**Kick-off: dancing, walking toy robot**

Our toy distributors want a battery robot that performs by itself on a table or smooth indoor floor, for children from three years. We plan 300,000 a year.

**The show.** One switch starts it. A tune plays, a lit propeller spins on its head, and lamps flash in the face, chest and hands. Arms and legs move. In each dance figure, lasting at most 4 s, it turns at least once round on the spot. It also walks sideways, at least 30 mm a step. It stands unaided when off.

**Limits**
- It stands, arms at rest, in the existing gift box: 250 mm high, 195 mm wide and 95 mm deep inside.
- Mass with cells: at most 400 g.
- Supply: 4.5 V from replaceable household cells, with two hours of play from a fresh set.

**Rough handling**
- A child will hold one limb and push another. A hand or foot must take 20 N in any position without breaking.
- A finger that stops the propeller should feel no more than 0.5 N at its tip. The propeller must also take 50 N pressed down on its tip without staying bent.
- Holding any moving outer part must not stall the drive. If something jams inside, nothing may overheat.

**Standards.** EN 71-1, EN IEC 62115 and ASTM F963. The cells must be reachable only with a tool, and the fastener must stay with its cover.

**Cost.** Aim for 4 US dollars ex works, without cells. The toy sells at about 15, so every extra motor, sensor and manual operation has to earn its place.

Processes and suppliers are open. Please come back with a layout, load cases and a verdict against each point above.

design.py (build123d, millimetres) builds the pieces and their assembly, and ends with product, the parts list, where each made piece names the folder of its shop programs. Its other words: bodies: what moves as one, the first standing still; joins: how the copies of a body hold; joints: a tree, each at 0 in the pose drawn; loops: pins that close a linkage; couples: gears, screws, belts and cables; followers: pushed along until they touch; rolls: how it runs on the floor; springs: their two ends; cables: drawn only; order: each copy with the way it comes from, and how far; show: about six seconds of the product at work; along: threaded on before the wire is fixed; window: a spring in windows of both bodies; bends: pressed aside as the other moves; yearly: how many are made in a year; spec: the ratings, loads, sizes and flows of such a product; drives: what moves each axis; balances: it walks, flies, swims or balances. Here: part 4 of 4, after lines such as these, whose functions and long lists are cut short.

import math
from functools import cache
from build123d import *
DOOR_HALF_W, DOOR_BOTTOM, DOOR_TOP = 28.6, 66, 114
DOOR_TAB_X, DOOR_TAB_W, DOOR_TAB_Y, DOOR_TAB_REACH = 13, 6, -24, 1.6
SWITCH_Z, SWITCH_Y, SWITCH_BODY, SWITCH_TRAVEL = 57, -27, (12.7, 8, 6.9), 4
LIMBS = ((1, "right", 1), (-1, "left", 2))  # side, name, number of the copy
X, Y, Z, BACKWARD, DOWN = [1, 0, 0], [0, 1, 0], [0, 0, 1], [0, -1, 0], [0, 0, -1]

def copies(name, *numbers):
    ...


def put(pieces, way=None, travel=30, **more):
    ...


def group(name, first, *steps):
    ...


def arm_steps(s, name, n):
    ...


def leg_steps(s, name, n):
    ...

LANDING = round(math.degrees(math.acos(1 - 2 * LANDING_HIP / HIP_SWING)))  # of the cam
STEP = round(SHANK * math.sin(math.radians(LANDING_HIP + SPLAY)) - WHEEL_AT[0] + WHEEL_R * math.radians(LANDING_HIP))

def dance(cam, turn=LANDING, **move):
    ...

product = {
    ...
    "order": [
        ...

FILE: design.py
        *[steps(*limb) for steps in (arm_steps, leg_steps) for limb in LIMBS],
        group("slide", "Slide-1", put(copies("Link spring", 1, 2), Y)),  # each is squeezed to 11.5 mm and let out over its two tongues
        group("chest", "Torso front-1", put("Chest lens-1", BACKWARD, 40)),
        group("nape", "Head rear-1", put("Speaker-1", Y, 40), put("Rear crown insert-1", Y), put("Ear cap-1", X, 15), put("Ear cap-2", [-1, 0, 0], 15)),
        group("face", "Head front-1", put("Visor-1", BACKWARD, 45), put("Crown insert-1", BACKWARD)),
        put("Torso rear-1"), put(copies("Cell bridge", 1, 2) + copies("Cell terminal", 1, 2), BACKWARD), put(["Switch-1", "Switch lever-1"], Y, 40),
        put("@gearbox", Y, 40), put(copies("Mounting screw", 1, 2, 3, 4), Y, 20),
        *[put(f"@{name} {limb}", Y, 40) for limb in ("arm", "leg") for _, name, _ in LIMBS],
        put("@slide", Y), put("Cam-1", Y), put("Yoke-1", Y), put("Front plate-1", Y), put(copies("Plate screw", 1, 2, 3, 4), Y, 20), put("Body LED-2", Y), put("@chest", Y, 50), put(copies("Hip screw", 1, 2), BACKWARD, 40),
        put(copies("Front shoulder cap", 1, 2), Y), put(copies("Rear shoulder cap", 1, 2), BACKWARD), put(copies("Shoulder screw", 1, 2), BACKWARD),
        put("@nape", BACKWARD, 50), put(copies("Mounting screw", 5, 6), Y), put("@face", Y, 50), put(copies("Head screw", 1, 2, 3, 4), BACKWARD, 40),
        *[put(f"Cell-{n}", BACKWARD) for n in (1, 2, 3)],
        put("Battery door-1", BACKWARD, turn={"at": [0, DOOR_TAB_Y - 6.4, DOOR_TOP + 2], "axis": X, "angle": -20}), put("Door screw-1", BACKWARD, 15),
    ],
    "show": [{"move": {"switch": SWITCH_TRAVEL}, "seconds": 0.5}, {"light": True, "seconds": 0.5},
             dance(LANDING, roll=STEP), dance(360 - LANDING, 360 - 2 * LANDING), dance(360, roll=2 * STEP), dance(360 + LANDING, roll=3 * STEP), dance(540, 180 - LANDING)],
    "spec": {"size": [160, 80, 210], "grams": 328, "volts": 4.5,
             "work": [{"drive": "cam", "by": "motor", "out": "right hip", "travel": 70, "newtons": 113, "rated": 290}]},  # both hips, lifting the robot off its pedestal
}
